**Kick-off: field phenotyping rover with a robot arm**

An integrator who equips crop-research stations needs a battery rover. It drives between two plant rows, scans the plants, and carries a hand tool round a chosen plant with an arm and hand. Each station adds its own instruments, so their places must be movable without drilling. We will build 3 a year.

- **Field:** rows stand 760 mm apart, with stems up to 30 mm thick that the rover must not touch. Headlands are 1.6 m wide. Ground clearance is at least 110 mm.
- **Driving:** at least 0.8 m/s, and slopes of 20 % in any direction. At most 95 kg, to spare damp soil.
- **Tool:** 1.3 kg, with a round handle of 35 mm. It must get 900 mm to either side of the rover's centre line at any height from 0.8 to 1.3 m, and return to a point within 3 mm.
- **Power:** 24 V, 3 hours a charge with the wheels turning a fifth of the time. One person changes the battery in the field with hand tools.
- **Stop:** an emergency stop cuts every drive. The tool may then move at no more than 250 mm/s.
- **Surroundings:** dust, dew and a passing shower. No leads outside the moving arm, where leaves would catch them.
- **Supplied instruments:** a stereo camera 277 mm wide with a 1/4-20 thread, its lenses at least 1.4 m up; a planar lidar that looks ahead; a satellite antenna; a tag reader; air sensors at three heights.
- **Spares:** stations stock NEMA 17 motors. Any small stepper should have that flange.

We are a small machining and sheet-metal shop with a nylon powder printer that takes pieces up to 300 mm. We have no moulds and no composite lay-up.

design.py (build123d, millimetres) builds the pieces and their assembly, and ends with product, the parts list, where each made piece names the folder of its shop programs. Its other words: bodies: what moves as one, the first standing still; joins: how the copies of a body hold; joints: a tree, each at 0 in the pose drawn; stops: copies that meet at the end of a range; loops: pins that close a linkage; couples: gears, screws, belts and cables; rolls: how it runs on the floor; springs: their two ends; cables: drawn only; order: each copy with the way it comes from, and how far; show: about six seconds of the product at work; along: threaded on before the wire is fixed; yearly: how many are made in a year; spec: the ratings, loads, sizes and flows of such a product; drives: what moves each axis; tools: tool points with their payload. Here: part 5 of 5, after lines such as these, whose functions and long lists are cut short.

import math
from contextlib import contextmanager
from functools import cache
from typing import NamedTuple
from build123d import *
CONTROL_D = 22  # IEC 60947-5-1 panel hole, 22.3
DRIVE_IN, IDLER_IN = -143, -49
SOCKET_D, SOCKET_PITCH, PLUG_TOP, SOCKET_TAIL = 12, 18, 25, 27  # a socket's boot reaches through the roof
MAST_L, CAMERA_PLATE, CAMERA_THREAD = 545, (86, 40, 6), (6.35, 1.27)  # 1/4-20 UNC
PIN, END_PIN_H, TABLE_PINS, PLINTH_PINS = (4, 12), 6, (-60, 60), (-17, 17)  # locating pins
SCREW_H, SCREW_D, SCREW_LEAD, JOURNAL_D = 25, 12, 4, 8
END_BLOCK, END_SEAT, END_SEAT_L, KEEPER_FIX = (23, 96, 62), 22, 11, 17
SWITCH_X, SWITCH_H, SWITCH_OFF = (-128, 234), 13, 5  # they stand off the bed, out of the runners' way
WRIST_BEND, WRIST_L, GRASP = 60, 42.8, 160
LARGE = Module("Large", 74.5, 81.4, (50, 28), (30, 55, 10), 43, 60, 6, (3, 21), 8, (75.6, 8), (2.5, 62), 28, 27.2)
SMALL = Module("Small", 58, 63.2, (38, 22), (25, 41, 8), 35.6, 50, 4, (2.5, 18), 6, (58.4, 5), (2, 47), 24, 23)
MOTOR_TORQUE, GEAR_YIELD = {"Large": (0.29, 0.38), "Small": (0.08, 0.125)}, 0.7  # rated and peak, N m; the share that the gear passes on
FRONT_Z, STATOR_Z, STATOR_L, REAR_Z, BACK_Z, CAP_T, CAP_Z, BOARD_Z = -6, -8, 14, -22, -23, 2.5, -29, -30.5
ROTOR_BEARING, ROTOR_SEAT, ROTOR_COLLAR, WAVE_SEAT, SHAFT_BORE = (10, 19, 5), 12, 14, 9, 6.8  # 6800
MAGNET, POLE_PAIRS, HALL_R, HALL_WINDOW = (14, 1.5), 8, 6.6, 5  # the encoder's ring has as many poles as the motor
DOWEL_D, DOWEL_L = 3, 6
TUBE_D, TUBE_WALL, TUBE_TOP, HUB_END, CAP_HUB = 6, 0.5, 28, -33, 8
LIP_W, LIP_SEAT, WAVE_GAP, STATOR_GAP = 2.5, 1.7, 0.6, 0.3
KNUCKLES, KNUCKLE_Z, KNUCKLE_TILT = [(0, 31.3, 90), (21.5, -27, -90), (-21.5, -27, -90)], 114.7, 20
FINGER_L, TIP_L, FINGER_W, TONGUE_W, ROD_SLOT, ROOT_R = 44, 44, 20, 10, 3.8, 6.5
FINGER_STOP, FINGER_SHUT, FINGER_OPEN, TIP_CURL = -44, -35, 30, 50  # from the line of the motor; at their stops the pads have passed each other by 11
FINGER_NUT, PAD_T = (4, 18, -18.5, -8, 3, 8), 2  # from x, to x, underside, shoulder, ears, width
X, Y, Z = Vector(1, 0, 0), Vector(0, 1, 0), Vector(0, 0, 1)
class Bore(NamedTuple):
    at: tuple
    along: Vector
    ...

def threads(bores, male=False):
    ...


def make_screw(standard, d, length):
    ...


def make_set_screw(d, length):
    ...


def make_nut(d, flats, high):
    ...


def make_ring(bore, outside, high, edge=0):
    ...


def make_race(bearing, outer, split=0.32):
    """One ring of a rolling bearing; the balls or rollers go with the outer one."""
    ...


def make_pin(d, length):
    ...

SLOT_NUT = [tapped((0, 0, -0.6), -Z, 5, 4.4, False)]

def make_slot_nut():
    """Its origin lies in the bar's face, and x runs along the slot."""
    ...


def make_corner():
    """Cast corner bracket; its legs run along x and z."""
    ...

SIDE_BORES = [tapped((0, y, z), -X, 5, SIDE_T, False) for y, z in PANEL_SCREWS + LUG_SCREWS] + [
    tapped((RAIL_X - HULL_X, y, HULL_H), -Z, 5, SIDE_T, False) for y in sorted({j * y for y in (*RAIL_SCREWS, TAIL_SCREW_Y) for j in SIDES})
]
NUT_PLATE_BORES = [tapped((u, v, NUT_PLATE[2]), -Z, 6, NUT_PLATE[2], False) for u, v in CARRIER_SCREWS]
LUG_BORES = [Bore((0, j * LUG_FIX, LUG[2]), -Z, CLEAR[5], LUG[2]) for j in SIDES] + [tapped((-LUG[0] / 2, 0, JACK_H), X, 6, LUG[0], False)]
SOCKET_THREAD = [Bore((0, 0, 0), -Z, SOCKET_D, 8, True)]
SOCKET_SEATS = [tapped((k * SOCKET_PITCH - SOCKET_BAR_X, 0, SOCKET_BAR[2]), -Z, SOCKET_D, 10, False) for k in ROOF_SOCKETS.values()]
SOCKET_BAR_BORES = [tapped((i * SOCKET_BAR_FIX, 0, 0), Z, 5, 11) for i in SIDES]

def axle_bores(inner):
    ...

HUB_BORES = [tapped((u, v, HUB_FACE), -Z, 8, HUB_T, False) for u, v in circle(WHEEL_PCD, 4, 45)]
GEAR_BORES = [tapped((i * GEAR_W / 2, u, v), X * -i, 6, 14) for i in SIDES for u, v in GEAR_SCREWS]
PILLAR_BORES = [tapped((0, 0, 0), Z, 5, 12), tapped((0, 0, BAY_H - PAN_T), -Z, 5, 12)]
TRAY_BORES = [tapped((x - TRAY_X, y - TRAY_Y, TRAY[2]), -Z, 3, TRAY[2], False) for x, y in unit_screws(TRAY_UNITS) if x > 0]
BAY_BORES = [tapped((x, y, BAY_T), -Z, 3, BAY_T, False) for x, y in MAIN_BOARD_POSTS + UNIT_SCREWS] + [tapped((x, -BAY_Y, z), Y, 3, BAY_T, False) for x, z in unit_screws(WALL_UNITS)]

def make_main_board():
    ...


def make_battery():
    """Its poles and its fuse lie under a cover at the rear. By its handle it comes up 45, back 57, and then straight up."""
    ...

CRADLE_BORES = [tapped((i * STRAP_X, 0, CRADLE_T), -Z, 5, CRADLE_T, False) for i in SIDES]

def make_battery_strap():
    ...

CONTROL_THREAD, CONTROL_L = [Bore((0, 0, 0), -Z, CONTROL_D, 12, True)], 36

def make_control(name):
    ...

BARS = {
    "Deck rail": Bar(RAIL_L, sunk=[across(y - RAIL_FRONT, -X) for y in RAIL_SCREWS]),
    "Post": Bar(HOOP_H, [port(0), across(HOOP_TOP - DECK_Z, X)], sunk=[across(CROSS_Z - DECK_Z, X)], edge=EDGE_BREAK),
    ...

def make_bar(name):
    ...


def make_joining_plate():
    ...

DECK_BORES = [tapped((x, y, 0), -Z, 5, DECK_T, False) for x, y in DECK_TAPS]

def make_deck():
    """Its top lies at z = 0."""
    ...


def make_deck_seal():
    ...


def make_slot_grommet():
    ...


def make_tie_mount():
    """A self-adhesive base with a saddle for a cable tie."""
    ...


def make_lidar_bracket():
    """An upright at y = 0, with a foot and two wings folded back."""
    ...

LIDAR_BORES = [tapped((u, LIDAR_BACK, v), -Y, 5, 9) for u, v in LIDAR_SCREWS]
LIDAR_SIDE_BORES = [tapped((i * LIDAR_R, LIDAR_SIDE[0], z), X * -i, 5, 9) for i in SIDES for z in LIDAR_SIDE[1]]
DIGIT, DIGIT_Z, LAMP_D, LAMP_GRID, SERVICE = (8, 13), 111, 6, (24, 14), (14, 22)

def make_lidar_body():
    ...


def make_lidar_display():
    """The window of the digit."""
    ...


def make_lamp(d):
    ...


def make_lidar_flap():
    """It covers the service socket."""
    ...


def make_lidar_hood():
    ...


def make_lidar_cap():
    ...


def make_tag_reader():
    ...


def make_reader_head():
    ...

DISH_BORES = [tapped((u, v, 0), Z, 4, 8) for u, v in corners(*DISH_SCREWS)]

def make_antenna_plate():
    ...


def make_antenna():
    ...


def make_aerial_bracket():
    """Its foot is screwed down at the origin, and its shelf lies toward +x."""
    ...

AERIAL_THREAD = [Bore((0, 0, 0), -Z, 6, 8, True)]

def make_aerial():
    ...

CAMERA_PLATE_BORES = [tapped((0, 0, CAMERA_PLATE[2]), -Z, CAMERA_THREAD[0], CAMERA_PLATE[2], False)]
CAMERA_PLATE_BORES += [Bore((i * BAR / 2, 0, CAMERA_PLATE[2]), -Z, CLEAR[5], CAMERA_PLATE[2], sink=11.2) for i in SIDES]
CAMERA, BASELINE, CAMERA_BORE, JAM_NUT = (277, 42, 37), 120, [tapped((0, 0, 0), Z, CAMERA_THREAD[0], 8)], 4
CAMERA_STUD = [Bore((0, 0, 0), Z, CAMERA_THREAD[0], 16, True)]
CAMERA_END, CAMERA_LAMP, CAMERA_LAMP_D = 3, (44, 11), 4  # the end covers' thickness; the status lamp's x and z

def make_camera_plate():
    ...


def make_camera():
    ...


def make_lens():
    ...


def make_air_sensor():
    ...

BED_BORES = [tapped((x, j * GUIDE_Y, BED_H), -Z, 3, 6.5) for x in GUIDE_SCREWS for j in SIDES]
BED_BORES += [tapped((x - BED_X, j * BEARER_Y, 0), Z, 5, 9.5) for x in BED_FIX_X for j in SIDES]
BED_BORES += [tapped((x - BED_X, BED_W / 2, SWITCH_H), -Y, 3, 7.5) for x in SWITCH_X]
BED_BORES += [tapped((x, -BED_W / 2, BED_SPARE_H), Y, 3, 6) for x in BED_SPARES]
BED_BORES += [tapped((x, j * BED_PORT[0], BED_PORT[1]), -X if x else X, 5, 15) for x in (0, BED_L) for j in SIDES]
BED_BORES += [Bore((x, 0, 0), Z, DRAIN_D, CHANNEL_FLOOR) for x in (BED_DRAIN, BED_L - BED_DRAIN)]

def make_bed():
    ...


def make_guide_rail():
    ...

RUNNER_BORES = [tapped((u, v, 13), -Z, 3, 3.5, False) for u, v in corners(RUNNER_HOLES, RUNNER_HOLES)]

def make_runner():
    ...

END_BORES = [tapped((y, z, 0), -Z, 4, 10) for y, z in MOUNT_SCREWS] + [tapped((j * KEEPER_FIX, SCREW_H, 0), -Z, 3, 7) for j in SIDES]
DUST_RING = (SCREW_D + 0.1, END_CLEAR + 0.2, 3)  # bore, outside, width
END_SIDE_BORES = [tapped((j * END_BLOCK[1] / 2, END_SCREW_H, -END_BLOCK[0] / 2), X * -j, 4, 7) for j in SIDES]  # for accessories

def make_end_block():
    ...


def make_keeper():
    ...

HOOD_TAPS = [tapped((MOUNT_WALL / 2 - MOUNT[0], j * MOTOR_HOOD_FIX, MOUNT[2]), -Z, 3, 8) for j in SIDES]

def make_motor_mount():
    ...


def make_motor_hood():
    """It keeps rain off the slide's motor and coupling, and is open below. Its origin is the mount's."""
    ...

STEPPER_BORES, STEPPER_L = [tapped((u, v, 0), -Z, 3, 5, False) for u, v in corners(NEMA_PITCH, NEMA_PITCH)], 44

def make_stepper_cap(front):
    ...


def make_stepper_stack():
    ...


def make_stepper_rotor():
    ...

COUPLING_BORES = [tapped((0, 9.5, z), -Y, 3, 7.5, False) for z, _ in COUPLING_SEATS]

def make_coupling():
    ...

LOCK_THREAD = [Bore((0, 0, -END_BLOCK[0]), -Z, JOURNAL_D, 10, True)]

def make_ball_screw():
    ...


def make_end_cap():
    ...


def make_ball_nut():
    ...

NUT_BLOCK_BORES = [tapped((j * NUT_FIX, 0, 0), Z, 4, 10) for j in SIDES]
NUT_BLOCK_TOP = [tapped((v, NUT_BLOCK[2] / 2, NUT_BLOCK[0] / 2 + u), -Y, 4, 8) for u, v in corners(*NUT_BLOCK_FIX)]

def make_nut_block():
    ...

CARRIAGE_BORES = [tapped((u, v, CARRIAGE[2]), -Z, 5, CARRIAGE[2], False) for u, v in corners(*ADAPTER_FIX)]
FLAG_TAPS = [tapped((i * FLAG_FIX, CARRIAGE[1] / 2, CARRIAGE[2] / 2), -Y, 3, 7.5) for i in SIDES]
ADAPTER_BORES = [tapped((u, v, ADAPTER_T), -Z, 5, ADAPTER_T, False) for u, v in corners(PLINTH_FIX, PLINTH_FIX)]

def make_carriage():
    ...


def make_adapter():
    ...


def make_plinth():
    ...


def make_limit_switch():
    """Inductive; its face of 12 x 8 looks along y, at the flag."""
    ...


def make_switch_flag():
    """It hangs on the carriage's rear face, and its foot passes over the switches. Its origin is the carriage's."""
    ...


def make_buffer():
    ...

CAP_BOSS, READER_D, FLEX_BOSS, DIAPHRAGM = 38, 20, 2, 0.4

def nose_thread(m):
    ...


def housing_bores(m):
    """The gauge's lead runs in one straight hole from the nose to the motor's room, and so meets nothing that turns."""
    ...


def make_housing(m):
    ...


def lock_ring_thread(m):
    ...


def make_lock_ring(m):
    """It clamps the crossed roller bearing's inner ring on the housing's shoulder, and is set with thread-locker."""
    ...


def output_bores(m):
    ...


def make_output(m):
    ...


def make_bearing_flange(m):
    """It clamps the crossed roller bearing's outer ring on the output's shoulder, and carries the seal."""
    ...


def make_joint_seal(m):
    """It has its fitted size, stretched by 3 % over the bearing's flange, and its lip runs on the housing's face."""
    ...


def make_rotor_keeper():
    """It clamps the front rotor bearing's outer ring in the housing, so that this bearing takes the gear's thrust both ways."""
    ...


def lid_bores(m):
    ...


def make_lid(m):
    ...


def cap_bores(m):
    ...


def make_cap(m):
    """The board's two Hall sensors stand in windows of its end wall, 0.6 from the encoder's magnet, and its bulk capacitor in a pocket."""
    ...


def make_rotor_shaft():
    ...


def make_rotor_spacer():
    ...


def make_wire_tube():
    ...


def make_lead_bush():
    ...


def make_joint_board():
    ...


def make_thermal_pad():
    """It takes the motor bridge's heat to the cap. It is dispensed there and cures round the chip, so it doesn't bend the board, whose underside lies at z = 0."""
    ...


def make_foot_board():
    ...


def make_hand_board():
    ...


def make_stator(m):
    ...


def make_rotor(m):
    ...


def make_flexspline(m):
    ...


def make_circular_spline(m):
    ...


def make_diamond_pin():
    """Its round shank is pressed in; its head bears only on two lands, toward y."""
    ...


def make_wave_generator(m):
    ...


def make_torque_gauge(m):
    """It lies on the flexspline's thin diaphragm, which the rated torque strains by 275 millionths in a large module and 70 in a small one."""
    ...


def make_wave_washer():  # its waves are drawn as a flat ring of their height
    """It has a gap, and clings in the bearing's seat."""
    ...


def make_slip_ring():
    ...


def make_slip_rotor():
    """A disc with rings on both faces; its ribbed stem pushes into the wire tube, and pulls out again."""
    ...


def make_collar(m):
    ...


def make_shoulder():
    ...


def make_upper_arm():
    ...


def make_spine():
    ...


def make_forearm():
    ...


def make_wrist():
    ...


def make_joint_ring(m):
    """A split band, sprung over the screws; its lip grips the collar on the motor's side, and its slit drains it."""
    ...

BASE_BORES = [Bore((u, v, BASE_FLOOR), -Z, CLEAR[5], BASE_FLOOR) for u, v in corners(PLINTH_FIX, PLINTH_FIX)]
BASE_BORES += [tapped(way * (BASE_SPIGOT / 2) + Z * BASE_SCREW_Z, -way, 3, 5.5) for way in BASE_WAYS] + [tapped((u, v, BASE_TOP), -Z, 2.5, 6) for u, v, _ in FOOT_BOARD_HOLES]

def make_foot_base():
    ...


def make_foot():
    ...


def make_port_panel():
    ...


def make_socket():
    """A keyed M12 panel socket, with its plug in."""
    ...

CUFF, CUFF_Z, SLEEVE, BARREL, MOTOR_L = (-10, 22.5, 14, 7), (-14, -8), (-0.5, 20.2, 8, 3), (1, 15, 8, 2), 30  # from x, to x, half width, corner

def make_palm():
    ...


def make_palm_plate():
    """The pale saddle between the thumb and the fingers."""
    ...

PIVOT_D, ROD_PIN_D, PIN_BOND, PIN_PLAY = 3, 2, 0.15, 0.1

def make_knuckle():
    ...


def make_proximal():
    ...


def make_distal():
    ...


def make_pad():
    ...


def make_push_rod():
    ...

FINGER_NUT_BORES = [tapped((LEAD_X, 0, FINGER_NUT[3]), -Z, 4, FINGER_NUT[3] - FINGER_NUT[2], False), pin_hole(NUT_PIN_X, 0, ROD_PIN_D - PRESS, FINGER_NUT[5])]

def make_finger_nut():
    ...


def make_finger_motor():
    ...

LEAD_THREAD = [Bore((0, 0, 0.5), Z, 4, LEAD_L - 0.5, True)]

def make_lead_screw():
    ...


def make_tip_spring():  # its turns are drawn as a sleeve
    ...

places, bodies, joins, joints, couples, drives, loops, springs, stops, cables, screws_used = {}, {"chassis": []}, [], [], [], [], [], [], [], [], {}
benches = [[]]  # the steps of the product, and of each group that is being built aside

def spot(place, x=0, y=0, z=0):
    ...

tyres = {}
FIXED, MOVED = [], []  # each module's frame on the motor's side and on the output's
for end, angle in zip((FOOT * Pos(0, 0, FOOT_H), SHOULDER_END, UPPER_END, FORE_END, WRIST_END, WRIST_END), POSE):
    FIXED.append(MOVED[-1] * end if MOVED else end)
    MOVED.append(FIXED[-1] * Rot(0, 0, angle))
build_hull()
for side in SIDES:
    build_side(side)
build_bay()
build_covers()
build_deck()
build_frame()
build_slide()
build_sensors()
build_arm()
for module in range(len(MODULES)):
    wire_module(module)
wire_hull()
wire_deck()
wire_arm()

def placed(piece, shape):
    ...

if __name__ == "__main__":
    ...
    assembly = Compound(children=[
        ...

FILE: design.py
        *placed("Vehicle board", make_main_board()),  # Vehicle board
        *placed("Battery", make_battery()),  # Battery
        *placed("Battery strap", make_battery_strap()),  # Battery strap
        *placed("Stop button", make_control("Stop button")),  # Stop button
        *placed("Power button", make_control("Power button")),  # Power button
        *placed("Key switch", make_control("Key switch")),  # Key switch
        *placed("Charge socket", make_control("Charge socket")),  # Charge socket
        *placed("Control nut", make_nut(CONTROL_D, 27, 4)),  # Control nut
        *placed("Deck", make_deck()),  # Deck
        *placed("Deck rail", make_bar("Deck rail")),  # Deck rail
        *placed("Post", make_bar("Post")),  # Post
        *placed("Top bar", make_bar("Top bar")),  # Top bar
        *placed("Cross bar", make_bar("Cross bar")),  # Cross bar
        *placed("Shelf rail", make_bar("Shelf rail")),  # Shelf rail
        *placed("Bearer", make_bar("Bearer")),  # Bearer
        *placed("Front brace", make_bar("Front brace")),  # Front brace
        *placed("Rear brace", make_bar("Rear brace")),  # Rear brace
        *placed("Strut", make_bar("Strut")),  # Strut
        *placed("Mast", make_bar("Mast")),  # Mast
        *placed("Joining plate", make_joining_plate()),  # Joining plate
        *placed("Deck seal", make_deck_seal()),  # Deck seal
        *placed("Slot grommet", make_slot_grommet()),  # Slot grommet
        *placed("Tie mount", make_tie_mount()),  # Tie mount
        *placed("Slot nut", make_slot_nut()),  # Slot nut
        *placed("Corner bracket", make_corner()),  # Corner bracket
        *placed("Lidar bracket", make_lidar_bracket()),  # Lidar bracket
        *placed("Lidar", make_lidar_body()),  # Lidar
        *placed("Lidar display", make_lidar_display()),  # Lidar display
        *placed("Lidar lamp", make_lamp(LAMP_D)),  # Lidar lamp
        *placed("Lidar flap", make_lidar_flap()),  # Lidar flap
        *placed("Lidar hood", make_lidar_hood()),  # Lidar hood
        *placed("Lidar cap", make_lidar_cap()),  # Lidar cap
        *placed("Tag reader", make_tag_reader()),  # Tag reader
        *placed("Reader head", make_reader_head()),  # Reader head
        *placed("Antenna plate", make_antenna_plate()),  # Antenna plate
        *placed("Antenna", make_antenna()),  # Antenna
        *placed("Aerial bracket", make_aerial_bracket()),  # Aerial bracket
        *placed("Aerial", make_aerial()),  # Aerial
        *placed("Aerial nut", make_nut(6, 10, 3.2)),  # Aerial nut
        *placed("Camera plate", make_camera_plate()),  # Camera plate
        *placed("Camera stud", make_pin(CAMERA_THREAD[0], CAMERA_STUD[0].depth)),  # Camera stud
        *placed("Camera nut", make_nut(CAMERA_THREAD[0], 11, JAM_NUT)),  # Camera nut
        *placed("Camera", make_camera()),  # Camera
        *placed("Camera lamp", make_lamp(CAMERA_LAMP_D)),  # Camera lamp
        *placed("Lens", make_lens()),  # Lens
        *placed("Air sensor", make_air_sensor()),  # Air sensor
        *placed("Slide bed", make_bed()),  # Slide bed
        *placed("Guide rail", make_guide_rail()),  # Guide rail
        *placed("Runner", make_runner()),  # Runner
        *placed("End block", make_end_block()),  # End block
        *placed("Dust ring", make_ring(*DUST_RING)),  # Dust ring
        *placed("Motor mount", make_motor_mount()),  # Motor mount
        *placed("Motor hood", make_motor_hood()),  # Motor hood
        *placed("Bearing keeper", make_keeper()),  # Bearing keeper
        *placed("Ball screw", make_ball_screw()),  # Ball screw
        *placed("Ball nut", make_ball_nut()),  # Ball nut
        *placed("Thrust bearing inner", make_race((JOURNAL_D, END_SEAT, END_SEAT_L), False)),  # Thrust bearing inner
        *placed("Thrust bearing outer", make_race((JOURNAL_D, END_SEAT, END_SEAT_L), True)),  # Thrust bearing outer
        *placed("Screw bearing inner", make_race((JOURNAL_D, END_SEAT, 7), False)),  # Screw bearing inner
        *placed("Screw bearing outer", make_race((JOURNAL_D, END_SEAT, 7), True)),  # Screw bearing outer
        *placed("End cap", make_end_cap()),  # End cap
        *placed("Lock nut", make_nut(JOURNAL_D, 13, 4)),  # Lock nut
        *placed("Coupling", make_coupling()),  # Coupling
        *placed("Set screw", make_set_screw(3, 6)),  # Set screw
        *placed("Stepper stack", make_stepper_stack()),  # Stepper stack
        *placed("Stepper front", make_stepper_cap(True)),  # Stepper front
        *placed("Stepper back", make_stepper_cap(False)),  # Stepper back
        *placed("Stepper rotor", make_stepper_rotor()),  # Stepper rotor
        *placed("Nut block", make_nut_block()),  # Nut block
        *placed("Carriage", make_carriage()),  # Carriage
        *placed("Adapter", make_adapter()),  # Adapter
        *placed("Limit switch", make_limit_switch()),  # Limit switch
        *placed("Switch spacer", make_ring(3.2, 8, SWITCH_OFF)),  # Switch spacer
        *placed("Switch flag", make_switch_flag()),  # Switch flag
        *placed("Buffer", make_buffer()),  # Buffer
        *placed("Plinth", make_plinth()),  # Plinth
        *placed("Foot base", make_foot_base()),  # Foot base
        *placed("Foot board", make_foot_board()),  # Foot board
        *placed("Foot board post", make_ring(2.7, 5, 2)),  # Foot board post
        *placed("Port panel", make_port_panel()),  # Port panel
        *placed("Socket", make_socket()),  # Socket
        *placed("Socket nut", make_nut(SOCKET_D, 15, 3)),  # Socket nut
        *placed("Foot", make_foot()),  # Foot
        *placed("Shoulder", make_shoulder()),  # Shoulder
        *placed("Upper arm", make_upper_arm()),  # Upper arm
        *placed("Spine", make_spine()),  # Spine
        *placed("Forearm", make_forearm()),  # Forearm
        *placed("Wrist", make_wrist()),  # Wrist
        *placed("Palm", make_palm()),  # Palm
        *placed("Large housing", make_housing(LARGE)),  # Large housing
        *placed("Large output", make_output(LARGE)),  # Large output
        *placed("Large bearing flange", make_bearing_flange(LARGE)),  # Large bearing flange
        *placed("Large lock ring", make_lock_ring(LARGE)),  # Large lock ring
        *placed("Large lid", make_lid(LARGE)),  # Large lid
        *placed("Large cap", make_cap(LARGE)),  # Large cap
        *placed("Large joint ring", make_joint_ring(LARGE)),  # Large joint ring
        *placed("Large collar", make_collar(LARGE)),  # Large collar
        *placed("Large seal", make_joint_seal(LARGE)),  # Large seal
        *placed("Large stator", make_stator(LARGE)),  # Large stator

        *placed("Large rotor", make_rotor(LARGE)),  # Large rotor
        *placed("Large flexspline", make_flexspline(LARGE)),  # Large flexspline
        *placed("Large circular spline", make_circular_spline(LARGE)),  # Large circular spline
        *placed("Large wave generator", make_wave_generator(LARGE)),  # Large wave generator
        *placed("Large roller bearing inner", make_race(LARGE.cross, False, 0.4)),  # Large roller bearing inner
        *placed("Large roller bearing outer", make_race(LARGE.cross, True, 0.4)),  # Large roller bearing outer
        *placed("Large torque gauge", make_torque_gauge(LARGE)),  # Large torque gauge
        *placed("Small housing", make_housing(SMALL)),  # Small housing
        *placed("Small output", make_output(SMALL)),  # Small output
        *placed("Small bearing flange", make_bearing_flange(SMALL)),  # Small bearing flange
        *placed("Small lock ring", make_lock_ring(SMALL)),  # Small lock ring
        *placed("Small lid", make_lid(SMALL)),  # Small lid
        *placed("Small cap", make_cap(SMALL)),  # Small cap
        *placed("Small joint ring", make_joint_ring(SMALL)),  # Small joint ring
        *placed("Small collar", make_collar(SMALL)),  # Small collar
        *placed("Small seal", make_joint_seal(SMALL)),  # Small seal
        *placed("Small stator", make_stator(SMALL)),  # Small stator
        *placed("Small rotor", make_rotor(SMALL)),  # Small rotor
        *placed("Small flexspline", make_flexspline(SMALL)),  # Small flexspline
        *placed("Small circular spline", make_circular_spline(SMALL)),  # Small circular spline
        *placed("Small wave generator", make_wave_generator(SMALL)),  # Small wave generator
        *placed("Small roller bearing inner", make_race(SMALL.cross, False, 0.4)),  # Small roller bearing inner
        *placed("Small roller bearing outer", make_race(SMALL.cross, True, 0.4)),  # Small roller bearing outer
        *placed("Small torque gauge", make_torque_gauge(SMALL)),  # Small torque gauge
        *placed("Dowel", make_pin(DOWEL_D, DOWEL_L)),  # Dowel
        *placed("Diamond pin", make_diamond_pin()),  # Diamond pin
        *placed("Locating pin", make_pin(*PIN)),  # Locating pin
        *placed("Wave washer", make_wave_washer()),  # Wave washer
        *placed("Rotor shaft", make_rotor_shaft()),  # Rotor shaft
        *placed("Rotor keeper", make_rotor_keeper()),  # Rotor keeper
        *placed("Rotor spacer", make_rotor_spacer()),  # Rotor spacer
        *placed("Wire tube", make_wire_tube()),  # Wire tube
        *placed("Board spacer", make_ring(2.2, 4.5, CAP_Z - BOARD_Z)),  # Board spacer
        *placed("Thermal pad", make_thermal_pad()),  # Thermal pad
        *placed("Joint board", make_joint_board()),  # Joint board
        *placed("Rotor bearing inner", make_race(ROTOR_BEARING, False)),  # Rotor bearing inner
        *placed("Rotor bearing outer", make_race(ROTOR_BEARING, True)),  # Rotor bearing outer
        *placed("Lead bush", make_lead_bush()),  # Lead bush
        *placed("Encoder magnet", make_ring(ROTOR_BEARING[0] + 0.04, *MAGNET)),  # Encoder magnet
        *placed("Angle disc", make_ring(TUBE_D + 0.04, 14, 1)),  # Angle disc
        *placed("Angle reader", make_ring(7, READER_D, 1)),  # Angle reader
        *placed("Slip ring", make_slip_ring()),  # Slip ring
        *placed("Slip ring rotor", make_slip_rotor()),  # Slip ring rotor
        *placed("Palm plate", make_palm_plate()),  # Palm plate
        *placed("Hand board", make_hand_board()),  # Hand board
        *placed("Knuckle", make_knuckle()),  # Knuckle
        *placed("Finger segment", make_proximal()),  # Finger segment
        *placed("Finger tip", make_distal()),  # Finger tip
        *placed("Finger pad", make_pad()),  # Finger pad
        *placed("Push rod", make_push_rod()),  # Push rod
        *placed("Finger nut", make_finger_nut()),  # Finger nut
        *placed("Finger motor", make_finger_motor()),  # Finger motor
        *placed("Finger screw", make_lead_screw()),  # Finger screw
        *placed("Tip spring", make_tip_spring()),  # Tip spring
        *placed("Knuckle pin", make_pin(PIVOT_D, 2 * CUFF[2])),  # Knuckle pin
        *placed("Tip pin", make_pin(PIVOT_D, FINGER_W)),  # Tip pin
        *placed("Heel pin", make_pin(ROD_PIN_D, TONGUE_W)),  # Heel pin
        *placed("Nut pin", make_pin(ROD_PIN_D, FINGER_NUT[5])),  # Nut pin
        *placed("Tapping screw", make_screw("TAPPING", 2.2, 6.5)),  # Tapping screw
        *placed("Knuckle screw", make_screw("TAPPING", 2.2, 9.5)),  # Knuckle screw
        *placed("Button screw M3x14", make_screw(*screws_used["Button screw M3x14"])),  # Button screw M3x14
        *placed("Button screw M3x6", make_screw(*screws_used["Button screw M3x6"])),  # Button screw M3x6
        *placed("Button screw M4x6", make_screw(*screws_used["Button screw M4x6"])),  # Button screw M4x6
        *placed("Button screw M4x8", make_screw(*screws_used["Button screw M4x8"])),  # Button screw M4x8
        *placed("Button screw M5x10", make_screw(*screws_used["Button screw M5x10"])),  # Button screw M5x10
        *placed("Button screw M5x12", make_screw(*screws_used["Button screw M5x12"])),  # Button screw M5x12
        *placed("Button screw M5x20", make_screw(*screws_used["Button screw M5x20"])),  # Button screw M5x20
        *placed("Button screw M5x35", make_screw(*screws_used["Button screw M5x35"])),  # Button screw M5x35
        *placed("Button screw M5x5", make_screw(*screws_used["Button screw M5x5"])),  # Button screw M5x5
        *placed("Button screw M5x8", make_screw(*screws_used["Button screw M5x8"])),  # Button screw M5x8
        *placed("Button screw M6x10", make_screw(*screws_used["Button screw M6x10"])),  # Button screw M6x10
        *placed("Cap screw M2.5x8", make_screw(*screws_used["Cap screw M2.5x8"])),  # Cap screw M2.5x8
        *placed("Cap screw M2x4", make_screw(*screws_used["Cap screw M2x4"])),  # Cap screw M2x4
        *placed("Cap screw M2x6", make_screw(*screws_used["Cap screw M2x6"])),  # Cap screw M2x6
        *placed("Cap screw M3x12", make_screw(*screws_used["Cap screw M3x12"])),  # Cap screw M3x12
        *placed("Cap screw M3x16", make_screw(*screws_used["Cap screw M3x16"])),  # Cap screw M3x16
        *placed("Cap screw M3x8", make_screw(*screws_used["Cap screw M3x8"])),  # Cap screw M3x8
        *placed("Cap screw M4x14", make_screw(*screws_used["Cap screw M4x14"])),  # Cap screw M4x14
        *placed("Cap screw M4x16", make_screw(*screws_used["Cap screw M4x16"])),  # Cap screw M4x16
        *placed("Cap screw M4x65", make_screw(*screws_used["Cap screw M4x65"])),  # Cap screw M4x65
        *placed("Cap screw M5x16", make_screw(*screws_used["Cap screw M5x16"])),  # Cap screw M5x16
        *placed("Cap screw M5x18", make_screw(*screws_used["Cap screw M5x18"])),  # Cap screw M5x18
        *placed("Cap screw M5x22", make_screw(*screws_used["Cap screw M5x22"])),  # Cap screw M5x22
        *placed("Cap screw M5x25", make_screw(*screws_used["Cap screw M5x25"])),  # Cap screw M5x25
        *placed("Cap screw M5x30", make_screw(*screws_used["Cap screw M5x30"])),  # Cap screw M5x30
        *placed("Cap screw M5x70", make_screw(*screws_used["Cap screw M5x70"])),  # Cap screw M5x70
        *placed("Cap screw M6x16", make_screw(*screws_used["Cap screw M6x16"])),  # Cap screw M6x16
        *placed("Cap screw M6x18", make_screw(*screws_used["Cap screw M6x18"])),  # Cap screw M6x18
        *placed("Cap screw M6x30", make_screw(*screws_used["Cap screw M6x30"])),  # Cap screw M6x30
        *placed("Cap screw M6x80", make_screw(*screws_used["Cap screw M6x80"])),  # Cap screw M6x80
        *placed("Cap screw M8x12", make_screw(*screws_used["Cap screw M8x12"])),  # Cap screw M8x12
        *placed("Cap screw M8x20", make_screw(*screws_used["Cap screw M8x20"])),  # Cap screw M8x20
        *placed("Countersunk screw M2.5x12", make_screw(*screws_used["Countersunk screw M2.5x12"])),  # Countersunk screw M2.5x12
        *placed("Countersunk screw M2.5x8", make_screw(*screws_used["Countersunk screw M2.5x8"])),  # Countersunk screw M2.5x8
        *placed("Countersunk screw M2x8", make_screw(*screws_used["Countersunk screw M2x8"])),  # Countersunk screw M2x8
        *placed("Countersunk screw M2x6", make_screw(*screws_used["Countersunk screw M2x6"])),  # Countersunk screw M2x6
        *placed("Countersunk screw M3x6", make_screw(*screws_used["Countersunk screw M3x6"])),  # Countersunk screw M3x6
        *placed("Countersunk screw M3x8", make_screw(*screws_used["Countersunk screw M3x8"])),  # Countersunk screw M3x8
        *placed("Countersunk screw M5x16", make_screw(*screws_used["Countersunk screw M5x16"])),  # Countersunk screw M5x16
    ])


def made(folder, material, finish, **more):
    return {"folder": folder, "material": material, "finish": finish, **more}


def bought(name, finish=None, grams=None, **more):
    return {"bought": name, **({"finish": finish, "grams": grams} if finish else {}), **more}


SHEET, ALLOY, PROFILE, MILD, SHAFTING, NYLON = "aluminium 5052-H32", "aluminium 6061-T6", "aluminium 6063-T6", "mild steel S235", "alloy steel 42CrMo4", "PA12"
FREE_CUTTING = "free-cutting steel 11SMnPb30"
BLACK, DECK_BLACK, GLOSS, YELLOW, BRIGHT, STEEL = "#121216 paint", "#10202f paint", "#10121c paint", "#f0b400 paint", "aluminium", "steel"
DARK, PALE, WHITE, GREEN, RUBBER = "#18181c plastic", "#d5dae2 plastic", "#f0f0f4 plastic", "green plastic", "black rubber"
GEARMOTOR = "geared DC motor 24 V 250 W, right-angle gearbox 79:1, hollow shaft 20, with quadrature encoder"
WHEEL = "wheel 6 inch with lug tyre 13x5.00-6"
SCANNER = "planar lidar 270 degrees 20 m, 12 V 10 W"
READER = "RFID tag reader 12 V 3 W"
STEREO = "three-lens stereo camera 12 V 4 W"
GUIDE = "linear guide MGN12H, rail 499 with two runners"
BALL_SCREW = "ball screw 1204 with flanged nut and machined ends"
STEPPER = "stepper motor NEMA 17, 0.45 Nm 1.7 A"
SLIP_RING = "pancake slip ring 26 x 6, two rings of 10 A and five of 0.5 A"
LARGE_MOTOR = "frameless brushless motor 50 x 14 with thermistor, 16 poles, 24 V, 3 ohm, {} Nm rated at 1.5 A, {} Nm peak at 2 A".format(*MOTOR_TORQUE["Large"])
SMALL_MOTOR = "frameless brushless motor 38 x 14 with thermistor, 16 poles, 24 V, 12 ohm, {} Nm rated at 0.45 A, {} Nm peak at 0.7 A".format(*MOTOR_TORQUE["Small"])
LARGE_GEAR = "strain wave gear set, size 17, flat cup, high-torque series, 35 Nm average, 48 Nm peak"
SMALL_GEAR = "strain wave gear set, size 14, flat cup, 7.7 Nm average, 19 Nm peak"
FINGER_DRIVE = "geared DC motor N30 12 V 30:1, 0.09 Nm at 0.5 A, with quadrature encoder, thrust bearing and M4 lead screw"


def fingers(opened, curled=0):
    return {f"finger {n + 1}{part}": angle for n in range(len(KNUCKLES)) for part, angle in (("", opened), (" tip", -curled))}


product = {
    "name": "Field phenotyping rover with a slide-mounted arm",
    "yearly": 3,
    "pieces": {
        "Pan": made("pan", SHEET, BLACK),
        "Battery cradle": made("battery_cradle", SHEET, BLACK, threads=threads(CRADLE_BORES)),
        "Tray": made("tray", SHEET, BLACK, threads=threads(TRAY_BORES)),
        "Nut plate": made("nut_plate", MILD, STEEL, threads=threads(NUT_PLATE_BORES)),
        "Tension lug": made("tension_lug", ALLOY, BRIGHT, threads=threads(LUG_BORES)),
        "Seam seal": bought("self-adhesive EPDM foam strip 3 wide", RUBBER, 1, material="foam"),
        "Socket bar": made("socket_bar", ALLOY, BLACK, threads=threads(SOCKET_SEATS + SOCKET_BAR_BORES)),
        "Roof socket": bought("push-pull panel socket 12 mm with seal and plug, IP68, up to 12 A", DARK, 14, threads=threads(SOCKET_THREAD, True)),
        "Foam pad": bought("self-adhesive EPDM foam pad 30 x 30", RUBBER, 0.8, material="foam"),
        "Washer": bought("ISO7089 M5"),
        "Thick washer": bought("heavy washer DIN 7349, 5.3 x 15 x 2", STEEL, 2.4),
        "Frame nut": bought("ISO7040 M5"),
        "Cable clip": bought("screw-on cable clip, window 16 x 5", DARK, 1.5, material="PA6"),
        "Side plate": made("side_plate", SHEET, BLACK, threads=threads(SIDE_BORES)),
        "Motor stand": made("motor_stand", SHEET, BLACK),
        "Torque arm": made("torque_arm", SHEET, BRIGHT),
        "Torque pin": bought("stainless spacer sleeve 5.3 x 12 x 16", "stainless steel", 11),
        "Torque bush": bought("flanged polyurethane bush 12 x 20 x 10, 90 Shore A", RUBBER, 2, material="TPU"),
        "Hood": made("hood", SHEET, YELLOW),
        "Roof": made("roof", SHEET, BLACK),
        "Tail": made("tail", SHEET, YELLOW),
        "Side panel": made("side_panel", SHEET, BLACK),
        "Bumper": made("bumper", MILD, BLACK),
        "Stay": made("stay", MILD, BLACK),
        "Tube plug": bought("ribbed tube plug 20", DARK, 2, material="LDPE"),
        "Clinch nut": bought("CLINCH M6"),
        "Bearing carrier": made("bearing_carrier", ALLOY, BRIGHT),
        "Drive axle": made("drive_axle", SHAFTING, STEEL, threads=threads(axle_bores(DRIVE_IN))),
        "Idler axle": made("idler_axle", SHAFTING, STEEL, threads=threads(axle_bores(IDLER_IN))),
        "Hub": made("hub", ALLOY, BRIGHT, threads=threads(HUB_BORES)),
        "Wheel bearing inner": bought("BEARING 6004"),
        "Wheel bearing outer": bought("BEARING 6004"),
        "Key": bought("parallel key DIN 6885 A 6x6x22", STEEL, 6),
        "End washer": bought("shaft end washer 8.4 x 30 x 4", STEEL, 20),
        "Pulley": bought("timing pulley HTD 20-8M-30, bore 20 with keyway", BRIGHT, 170),
        "Belt": bought("timing belt HTD 1184-8M-30", RUBBER, 190, material="rubber"),
        "Gearmotor": bought(GEARMOTOR, "dark grey paint", 3300, threads=threads(GEAR_BORES)),
        "Gearbox quill": bought(GEARMOTOR, STEEL, 350),
        "Rim": bought(WHEEL, BLACK, 950, material="mild steel S235"),
        "Tyre": bought(WHEEL, RUBBER, 1800, material="rubber"),
        "Pillar": made("pillar", ALLOY, BRIGHT, threads=threads(PILLAR_BORES)),
        "Bay": made("bay", SHEET, BRIGHT, threads=threads(BAY_BORES)),
        "Grommet": bought("grommet for a 28 mm hole", RUBBER, 3, material="rubber"),
        "Computer": bought("fanless mini-ITX computer 12 V 35 W", DARK, 1500),
        "Motor driver": bought("brushed motor driver 24 V 20 A, 40 A peak", BRIGHT, 110),
        "Stepper driver": bought("stepper driver 24 V 2.2 A", DARK, 120),
        "Radio switch": bought("network switch with 2.4 GHz radio 12 V 5 W", DARK, 160),
        "Converter": bought("DC converter 24 V to 12 V 10 A, with remote on and outlets fused at 5, 2 and 2 A", BRIGHT, 220),
        "Contactor": bought("changeover contactor 80 A, coil 24 V 3 W", DARK, 200),
        "Fuse block": bought("fuse block with negative bus, main 60 A and four blade fuses of 2 to 25 A", DARK, 130),
        "Brake resistor": bought("aluminium-housed power resistor 1 ohm 50 W", BRIGHT, 50),
        "Battery plug": bought("keyed two-pole battery connector pair 75 A", "grey plastic", 50),
        "Board post": bought("nylon spacer 3.2 x 6 x 8", PALE, 0.2, material="PA6"),
        "Vehicle board": made("vehicle_board", "FR4", GREEN),
        "Battery": bought("sealed lead-acid traction battery pack 24 V, 20 Ah over two hours, with handle, covered poles and 60 A fuse", DARK, 14000),
        "Battery strap": made("battery_strap", SHEET, BRIGHT),
        "Stop button": bought("emergency stop button 22 mm, IP65 with panel gasket, two NC contacts 24 V 3 A", "red plastic", 45, threads=threads(CONTROL_THREAD, True)),
        "Power button": bought("latching push button 22 mm, IP65 with panel gasket, 24 V 3 A", STEEL, 45, threads=threads(CONTROL_THREAD, True)),
        "Key switch": bought("key switch 22 mm, IP65 with panel gasket, 24 V 3 A", STEEL, 45, threads=threads(CONTROL_THREAD, True)),
        "Charge socket": bought("two-pole charging socket 22 mm with screw cap, IP67, 24 V 10 A", DARK, 25, threads=threads(CONTROL_THREAD, True)),
        "Control nut": bought("panel nut M22x1", DARK, 3, threads=threads([Bore((0, 0, 0), Z, CONTROL_D, 4, True)])),
        "Deck": made("deck", SHEET, DECK_BLACK, threads=threads(DECK_BORES)),
        "Deck rail": made("deck_rail", PROFILE, BLACK),
        "Post": made("post", PROFILE, BLACK, threads=threads(BARS["Post"].bores)),
        "Top bar": made("top_bar", PROFILE, BLACK, threads=threads(BARS["Top bar"].bores)),
        "Cross bar": made("cross_bar", PROFILE, BLACK, threads=threads(BARS["Cross bar"].bores)),
        "Shelf rail": made("shelf_rail", PROFILE, BLACK),
        "Bearer": made("bearer", PROFILE, BLACK),
        "Front brace": made("front_brace", PROFILE, BLACK),
        "Rear brace": made("rear_brace", PROFILE, BLACK),
        "Strut": made("strut", PROFILE, BLACK),
        "Mast": made("mast", PROFILE, BLACK, threads=threads(BARS["Mast"].bores)),
        "Joining plate": made("joining_plate", SHEET, BLACK),
        "Deck seal": bought("self-adhesive EPDM foam strip 15 wide", RUBBER, 60, material="foam"),
        "Slot grommet": bought("grommet strip for a 6 mm edge", RUBBER, 12, material="rubber"),
        "Tie mount": bought("self-adhesive cable tie mount 19 x 19", WHITE, 1, material="PA6"),
        "Slot nut": bought("T-slot nut M5 for a 6 mm slot", STEEL, 2, threads=threads(SLOT_NUT)),
        "Corner bracket": bought("cast corner bracket 20 x 20", BLACK, 6),
        "Lidar bracket": made("lidar_bracket", SHEET, BLACK),
        "Lidar": bought(SCANNER, "#d8d8d0 paint", 750, threads=threads(LIDAR_BORES + LIDAR_SIDE_BORES)),
        "Lidar display": bought(SCANNER, DARK, 0.2),
        "Lidar lamp": bought(SCANNER, "#50565c plastic", 0.1),
        "Lidar flap": bought(SCANNER, RUBBER, 1.5),
        "Lidar hood": bought(SCANNER, DARK, 150),
        "Lidar cap": bought(SCANNER, DARK, 200),
        "Tag reader": bought(READER, DARK, 220),
        "Reader head": bought(READER, "grey plastic", 30),
        "Antenna plate": made("antenna_plate", SHEET, BLACK),
        "Antenna": bought("GNSS smart antenna 12 V 3 W", WHITE, 520, threads=threads(DISH_BORES)),
        "Aerial bracket": made("aerial_bracket", SHEET, BLACK),
        "Aerial": bought("2.4 GHz whip aerial with bulkhead socket", DARK, 25, threads=threads(AERIAL_THREAD, True)),
        "Aerial nut": bought("ISO4035 M6"),
        "Camera plate": made("camera_plate", SHEET, BRIGHT, threads=threads(CAMERA_PLATE_BORES)),
        "Camera stud": bought("set screw 1/4-20 x 5/8", STEEL, 3, threads=threads(CAMERA_STUD, True)),
        "Camera nut": bought("jam nut 1/4-20", "blackened steel", 2, threads=threads([CAMERA_STUD[0]._replace(depth=JAM_NUT)])),
        "Camera": bought(STEREO, "#e8c060 paint", 480, threads=threads(CAMERA_BORE)),
        "Camera lamp": bought(STEREO, DARK, 0.1),
        "Lens": bought(STEREO, "#1c4f78 plastic", 8),
        "Air sensor": bought("temperature, humidity and light sensor 5 V", WHITE, 25),
        "Slide bed": made("slide_bed", ALLOY, BRIGHT, threads=threads(BED_BORES)),
        "Guide rail": bought(GUIDE, STEEL, 320),
        "Runner": bought(GUIDE, STEEL, 54, threads=threads(RUNNER_BORES)),
        "End block": made("end_block", ALLOY, BRIGHT, threads=threads(END_BORES + END_SIDE_BORES)),
        "Dust ring": bought("rubber-cased gap seal 12 x 18 x 3", RUBBER, 1, material="rubber NBR"),
        "Motor mount": made("motor_mount", ALLOY, BRIGHT, threads=threads(HOOD_TAPS)),
        "Motor hood": made("motor_hood", NYLON, DARK),
        "Bearing keeper": made("bearing_keeper", SHEET, BRIGHT),
        "Ball screw": bought(BALL_SCREW, STEEL, 440, threads=threads(LOCK_THREAD, True)),
        "Ball nut": bought(BALL_SCREW, STEEL, 110),
        "Thrust bearing inner": bought("double-row angular contact bearing 30/8, 8 x 22 x 11", STEEL, 6),
        "Thrust bearing outer": bought("double-row angular contact bearing 30/8, 8 x 22 x 11", STEEL, 14),
        "Screw bearing inner": bought("BEARING 608"),
        "Screw bearing outer": bought("BEARING 608"),
        "End cap": bought("bore sealing cap 22 x 3", "grey plastic", 1, material="LDPE"),
        "Lock nut": bought("ISO4035 M8"),
        "Coupling": bought("beam coupling 19 x 28, bores 5 and 6", BRIGHT, 16, threads=threads(COUPLING_BORES)),
        "Set screw": bought("ISO4026 M3x6"),
        "Stepper stack": bought(STEPPER, BLACK, 170),
        "Stepper front": bought(STEPPER, BRIGHT, 35, threads=threads(STEPPER_BORES)),
        "Stepper back": bought(STEPPER, BRIGHT, 35),
        "Stepper rotor": bought(STEPPER, STEEL, 90),
        "Nut block": made("nut_block", ALLOY, BRIGHT, threads=threads(NUT_BLOCK_BORES + NUT_BLOCK_TOP)),
        "Carriage": made("carriage", ALLOY, BRIGHT, threads=threads(CARRIAGE_BORES + FLAG_TAPS)),
        "Adapter": made("adapter", ALLOY, BRIGHT, threads=threads(ADAPTER_BORES)),
        "Limit switch": bought("inductive limit switch 24 V, range 2.5 mm", DARK, 10),
        "Switch spacer": bought("aluminium spacer 3.2 x 8 x 5", BRIGHT, 0.6),
        "Switch flag": made("switch_flag", MILD, STEEL),
        "Buffer": bought("FOOT 10x3"),
        "Plinth": made("plinth", ALLOY, BLACK),
        "Foot base": made("foot_base", ALLOY, "#d5dae2 paint", threads=threads(BASE_BORES)),
        "Foot board": made("foot_board", "FR4", GREEN),
        "Foot board post": bought("nylon spacer 2.7 x 5 x 2", PALE, 0.1, material="PA6"),
        "Port panel": made("port_panel", NYLON, PALE),
        "Socket": bought("keyed M12 panel socket with plug, IP67, 24 V 12 A", DARK, 22, threads=threads(SOCKET_THREAD, True)),
        "Socket nut": bought("panel nut M12x1", STEEL, 2, threads=threads([Bore((0, 0, 0), Z, SOCKET_D, 3, True)])),
        "Foot": made("foot", ALLOY, GLOSS),
        "Shoulder": made("shoulder", NYLON, GLOSS),
        "Upper arm": made("upper_arm", NYLON, GLOSS),
        "Spine": made("spine", PROFILE, BRIGHT),
        "Forearm": made("forearm", NYLON, GLOSS),
        "Wrist": made("wrist", NYLON, GLOSS),
        "Palm": made("palm", NYLON, GLOSS),
        "Large housing": made("large_housing", ALLOY, BRIGHT, threads=threads(housing_bores(LARGE)) + threads(nose_thread(LARGE), True)),
        "Large output": made("large_output", ALLOY, BRIGHT, threads=threads(output_bores(LARGE))),
        "Large bearing flange": made("large_bearing_flange", ALLOY, BRIGHT),
        "Large lock ring": made("large_lock_ring", FREE_CUTTING, STEEL, threads=threads(lock_ring_thread(LARGE))),
        "Large lid": made("large_lid", ALLOY, BRIGHT, threads=threads(lid_bores(LARGE))),
        "Large cap": made("large_cap", ALLOY, BRIGHT, threads=threads(cap_bores(LARGE))),
        "Large joint ring": made("large_joint_ring", NYLON, PALE, flexible=True),
        "Large collar": made("large_collar", ALLOY, BRIGHT),
        "Large seal": bought(f"axial lip seal for a {LARGE.seat - 2 * LIP_W:g} mm shaft", RUBBER, 1, material="rubber NBR"),
        "Large stator": bought(LARGE_MOTOR, "copper", 105),
        "Large rotor": bought(LARGE_MOTOR, STEEL, 30),
        "Large flexspline": bought(LARGE_GEAR, STEEL, 14),
        "Large circular spline": bought(LARGE_GEAR, STEEL, 42),
        "Large wave generator": bought(LARGE_GEAR, STEEL, 36),
        "Large roller bearing inner": bought("sealed crossed roller bearing 30 x 55 x 10", STEEL, 45),
        "Large roller bearing outer": bought("sealed crossed roller bearing 30 x 55 x 10", STEEL, 70),
        "Large torque gauge": bought("foil strain gauge rosette 41 mm, 350 ohm bridge", "#b8762a plastic", 0.5),
        "Small housing": made("small_housing", ALLOY, BRIGHT, threads=threads(housing_bores(SMALL)) + threads(nose_thread(SMALL), True)),
        "Small output": made("small_output", ALLOY, BRIGHT, threads=threads(output_bores(SMALL))),
        "Small bearing flange": made("small_bearing_flange", ALLOY, BRIGHT),
        "Small lock ring": made("small_lock_ring", FREE_CUTTING, STEEL, threads=threads(lock_ring_thread(SMALL))),
        "Small lid": made("small_lid", ALLOY, BRIGHT, threads=threads(lid_bores(SMALL))),
        "Small cap": made("small_cap", ALLOY, BRIGHT, threads=threads(cap_bores(SMALL))),
        "Small joint ring": made("small_joint_ring", NYLON, PALE, flexible=True),
        "Small collar": made("small_collar", ALLOY, BRIGHT),
        "Small seal": bought(f"axial lip seal for a {SMALL.seat - 2 * LIP_W:g} mm shaft", RUBBER, 1, material="rubber NBR"),
        "Small stator": bought(SMALL_MOTOR, "copper", 54),
        "Small rotor": bought(SMALL_MOTOR, STEEL, 16),
        "Small flexspline": bought(SMALL_GEAR, STEEL, 9),
        "Small circular spline": bought(SMALL_GEAR, STEEL, 30),
        "Small wave generator": bought(SMALL_GEAR, STEEL, 22),
        "Small roller bearing inner": bought("sealed crossed roller bearing 25 x 41 x 8", STEEL, 20),
        "Small roller bearing outer": bought("sealed crossed roller bearing 25 x 41 x 8", STEEL, 28),
        "Small torque gauge": bought("foil strain gauge rosette 34 mm, 350 ohm bridge", "#b8762a plastic", 0.5),
        "Dowel": bought("ISO2338 3x6"),
        "Diamond pin": bought("hardened diamond locating pin 3 x 6, shank m6, head e8", STEEL, 0.3),
        "Locating pin": bought("ISO2338 4x12"),
        "Wave washer": bought("gap-type wave spring for a 19 mm bore, 1.5 free, 15 N at 0.6", STEEL, 0.1, material="spring steel", flexible=True),
        "Rotor shaft": made("rotor_shaft", SHAFTING, STEEL),
        "Rotor keeper": made("rotor_keeper", ALLOY, BRIGHT),
        "Rotor spacer": made("rotor_spacer", ALLOY, BRIGHT),
        "Wire tube": made("wire_tube", "stainless steel 304", "stainless steel"),
        "Board spacer": bought("nylon spacer 2.2 x 4.5 x 1.5", PALE, 0.03, material="PA6"),
        "Thermal pad": bought("thermal pad of two-part silicone gap filler, 3.6 W/mK, insulating, 0.1 ml", "grey rubber", 0.2, material="silicone"),
        "Joint board": made("joint_board", "FR4", GREEN),
        "Rotor bearing inner": bought("BEARING 6800"),
        "Rotor bearing outer": bought("BEARING 6800"),
        "Lead bush": bought("nylon grommet bush 2 x 2.45 x 6", WHITE, 0.03, material="PA6"),
        "Encoder magnet": bought(f"encoder ring magnet 10 x 14 x 1.5, bonded ferrite, {2 * POLE_PAIRS} poles on its face", DARK, 0.5),
        "Angle disc": bought("ring magnet 6 x 14, magnetised across", STEEL, 1),
        "Angle reader": bought("off-axis absolute angle encoder 3.3 V, 20 mm", GREEN, 1),
        "Slip ring": bought(SLIP_RING, DARK, 4),
        "Slip ring rotor": bought(SLIP_RING, GREEN, 4, material="PA6"),
        "Palm plate": made("palm_plate", NYLON, PALE),
        "Hand board": made("hand_board", "FR4", GREEN),
        "Knuckle": made("knuckle", NYLON, WHITE),
        "Finger segment": made("finger_segment", NYLON, WHITE),
        "Finger tip": made("finger_tip", NYLON, WHITE),
        "Finger pad": made("finger_pad", "rubber NBR", "grey rubber"),
        "Push rod": made("push_rod", SHEET, BRIGHT),
        "Finger nut": made("finger_nut", "brass C360", "brass", threads=threads(FINGER_NUT_BORES)),
        "Finger motor": bought(FINGER_DRIVE, STEEL, 13),
        "Finger screw": bought(FINGER_DRIVE, STEEL, 3, threads=threads(LEAD_THREAD, True)),
        "Tip spring": bought("torsion spring 0.5 x 4.9, 5 turns, wound up 45 degrees as fitted", STEEL, 0.3, material="spring steel", flexible=True),
        "Knuckle pin": bought("ISO2338 3x28"),
        "Tip pin": bought("ISO2338 3x20"),
        "Heel pin": bought("ISO2338 2x10"),
        "Nut pin": bought("ISO2338 2x8"),
        "Tapping screw": bought("TAPPING 2.2x6.5"),
        "Knuckle screw": bought("TAPPING 2.2x9.5"),
        **{name: bought(f"{standard} M{d}x{length}") for name, (standard, d, length) in screws_used.items()},
    },
    "bodies": bodies,
    "joins": joins,
    "joints": joints,
    "stops": stops,
    "loops": loops,
    "couples": couples,
    "springs": springs,
    "drives": drives,
    "tools": [{"on": "Palm-1", "at": tuple(spot(MOVED[5], 0, 0, GRASP)), "payload_kg": 1.3}],
    "rolls": {"along": [0, -1, 0], "wheels": [[wheel, tyre] for wheel, tyre in tyres.items()]},
    "cables": cables,
    "order": benches[0],
    "show": [
        {"move": {"roll": 400}, "seconds": 1.2},
        {"move": {"slide": 180, "J1": 60, "J2": -45, "J3": -75, **fingers(60)}, "seconds": 1.6},
        {"move": {"J2": -75, "J4": 70, "J5": -60, "J6": 90}, "seconds": 1.2},
        {"move": fingers(FINGER_STOP - FINGER_SHUT), "seconds": 1.4},
        {"move": fingers(FINGER_STOP - FINGER_SHUT, 40), "seconds": 0.5},
        {"move": {"slide": -150, "J1": -50, "J2": -40, "J4": -40, "J5": 30, "J6": -60}, "seconds": 1.6},
        {"move": {"slide": 0, **{f"J{k + 1}": 0 for k in range(6)}, **fingers(0)}, "seconds": 1.4},
    ],
    # The mass is an estimate: 51 kg of vehicle, 5.2 of arm, and 20 of deck, frame, slide and sensors.
    "spec": {"grams": 76000, "size": [670, None, None], "volts": 24, "run_hours": 3, "mates": [["Camera plate-1", "1/4-20"], ["Motor mount-1", "NEMA 17"]]},
}
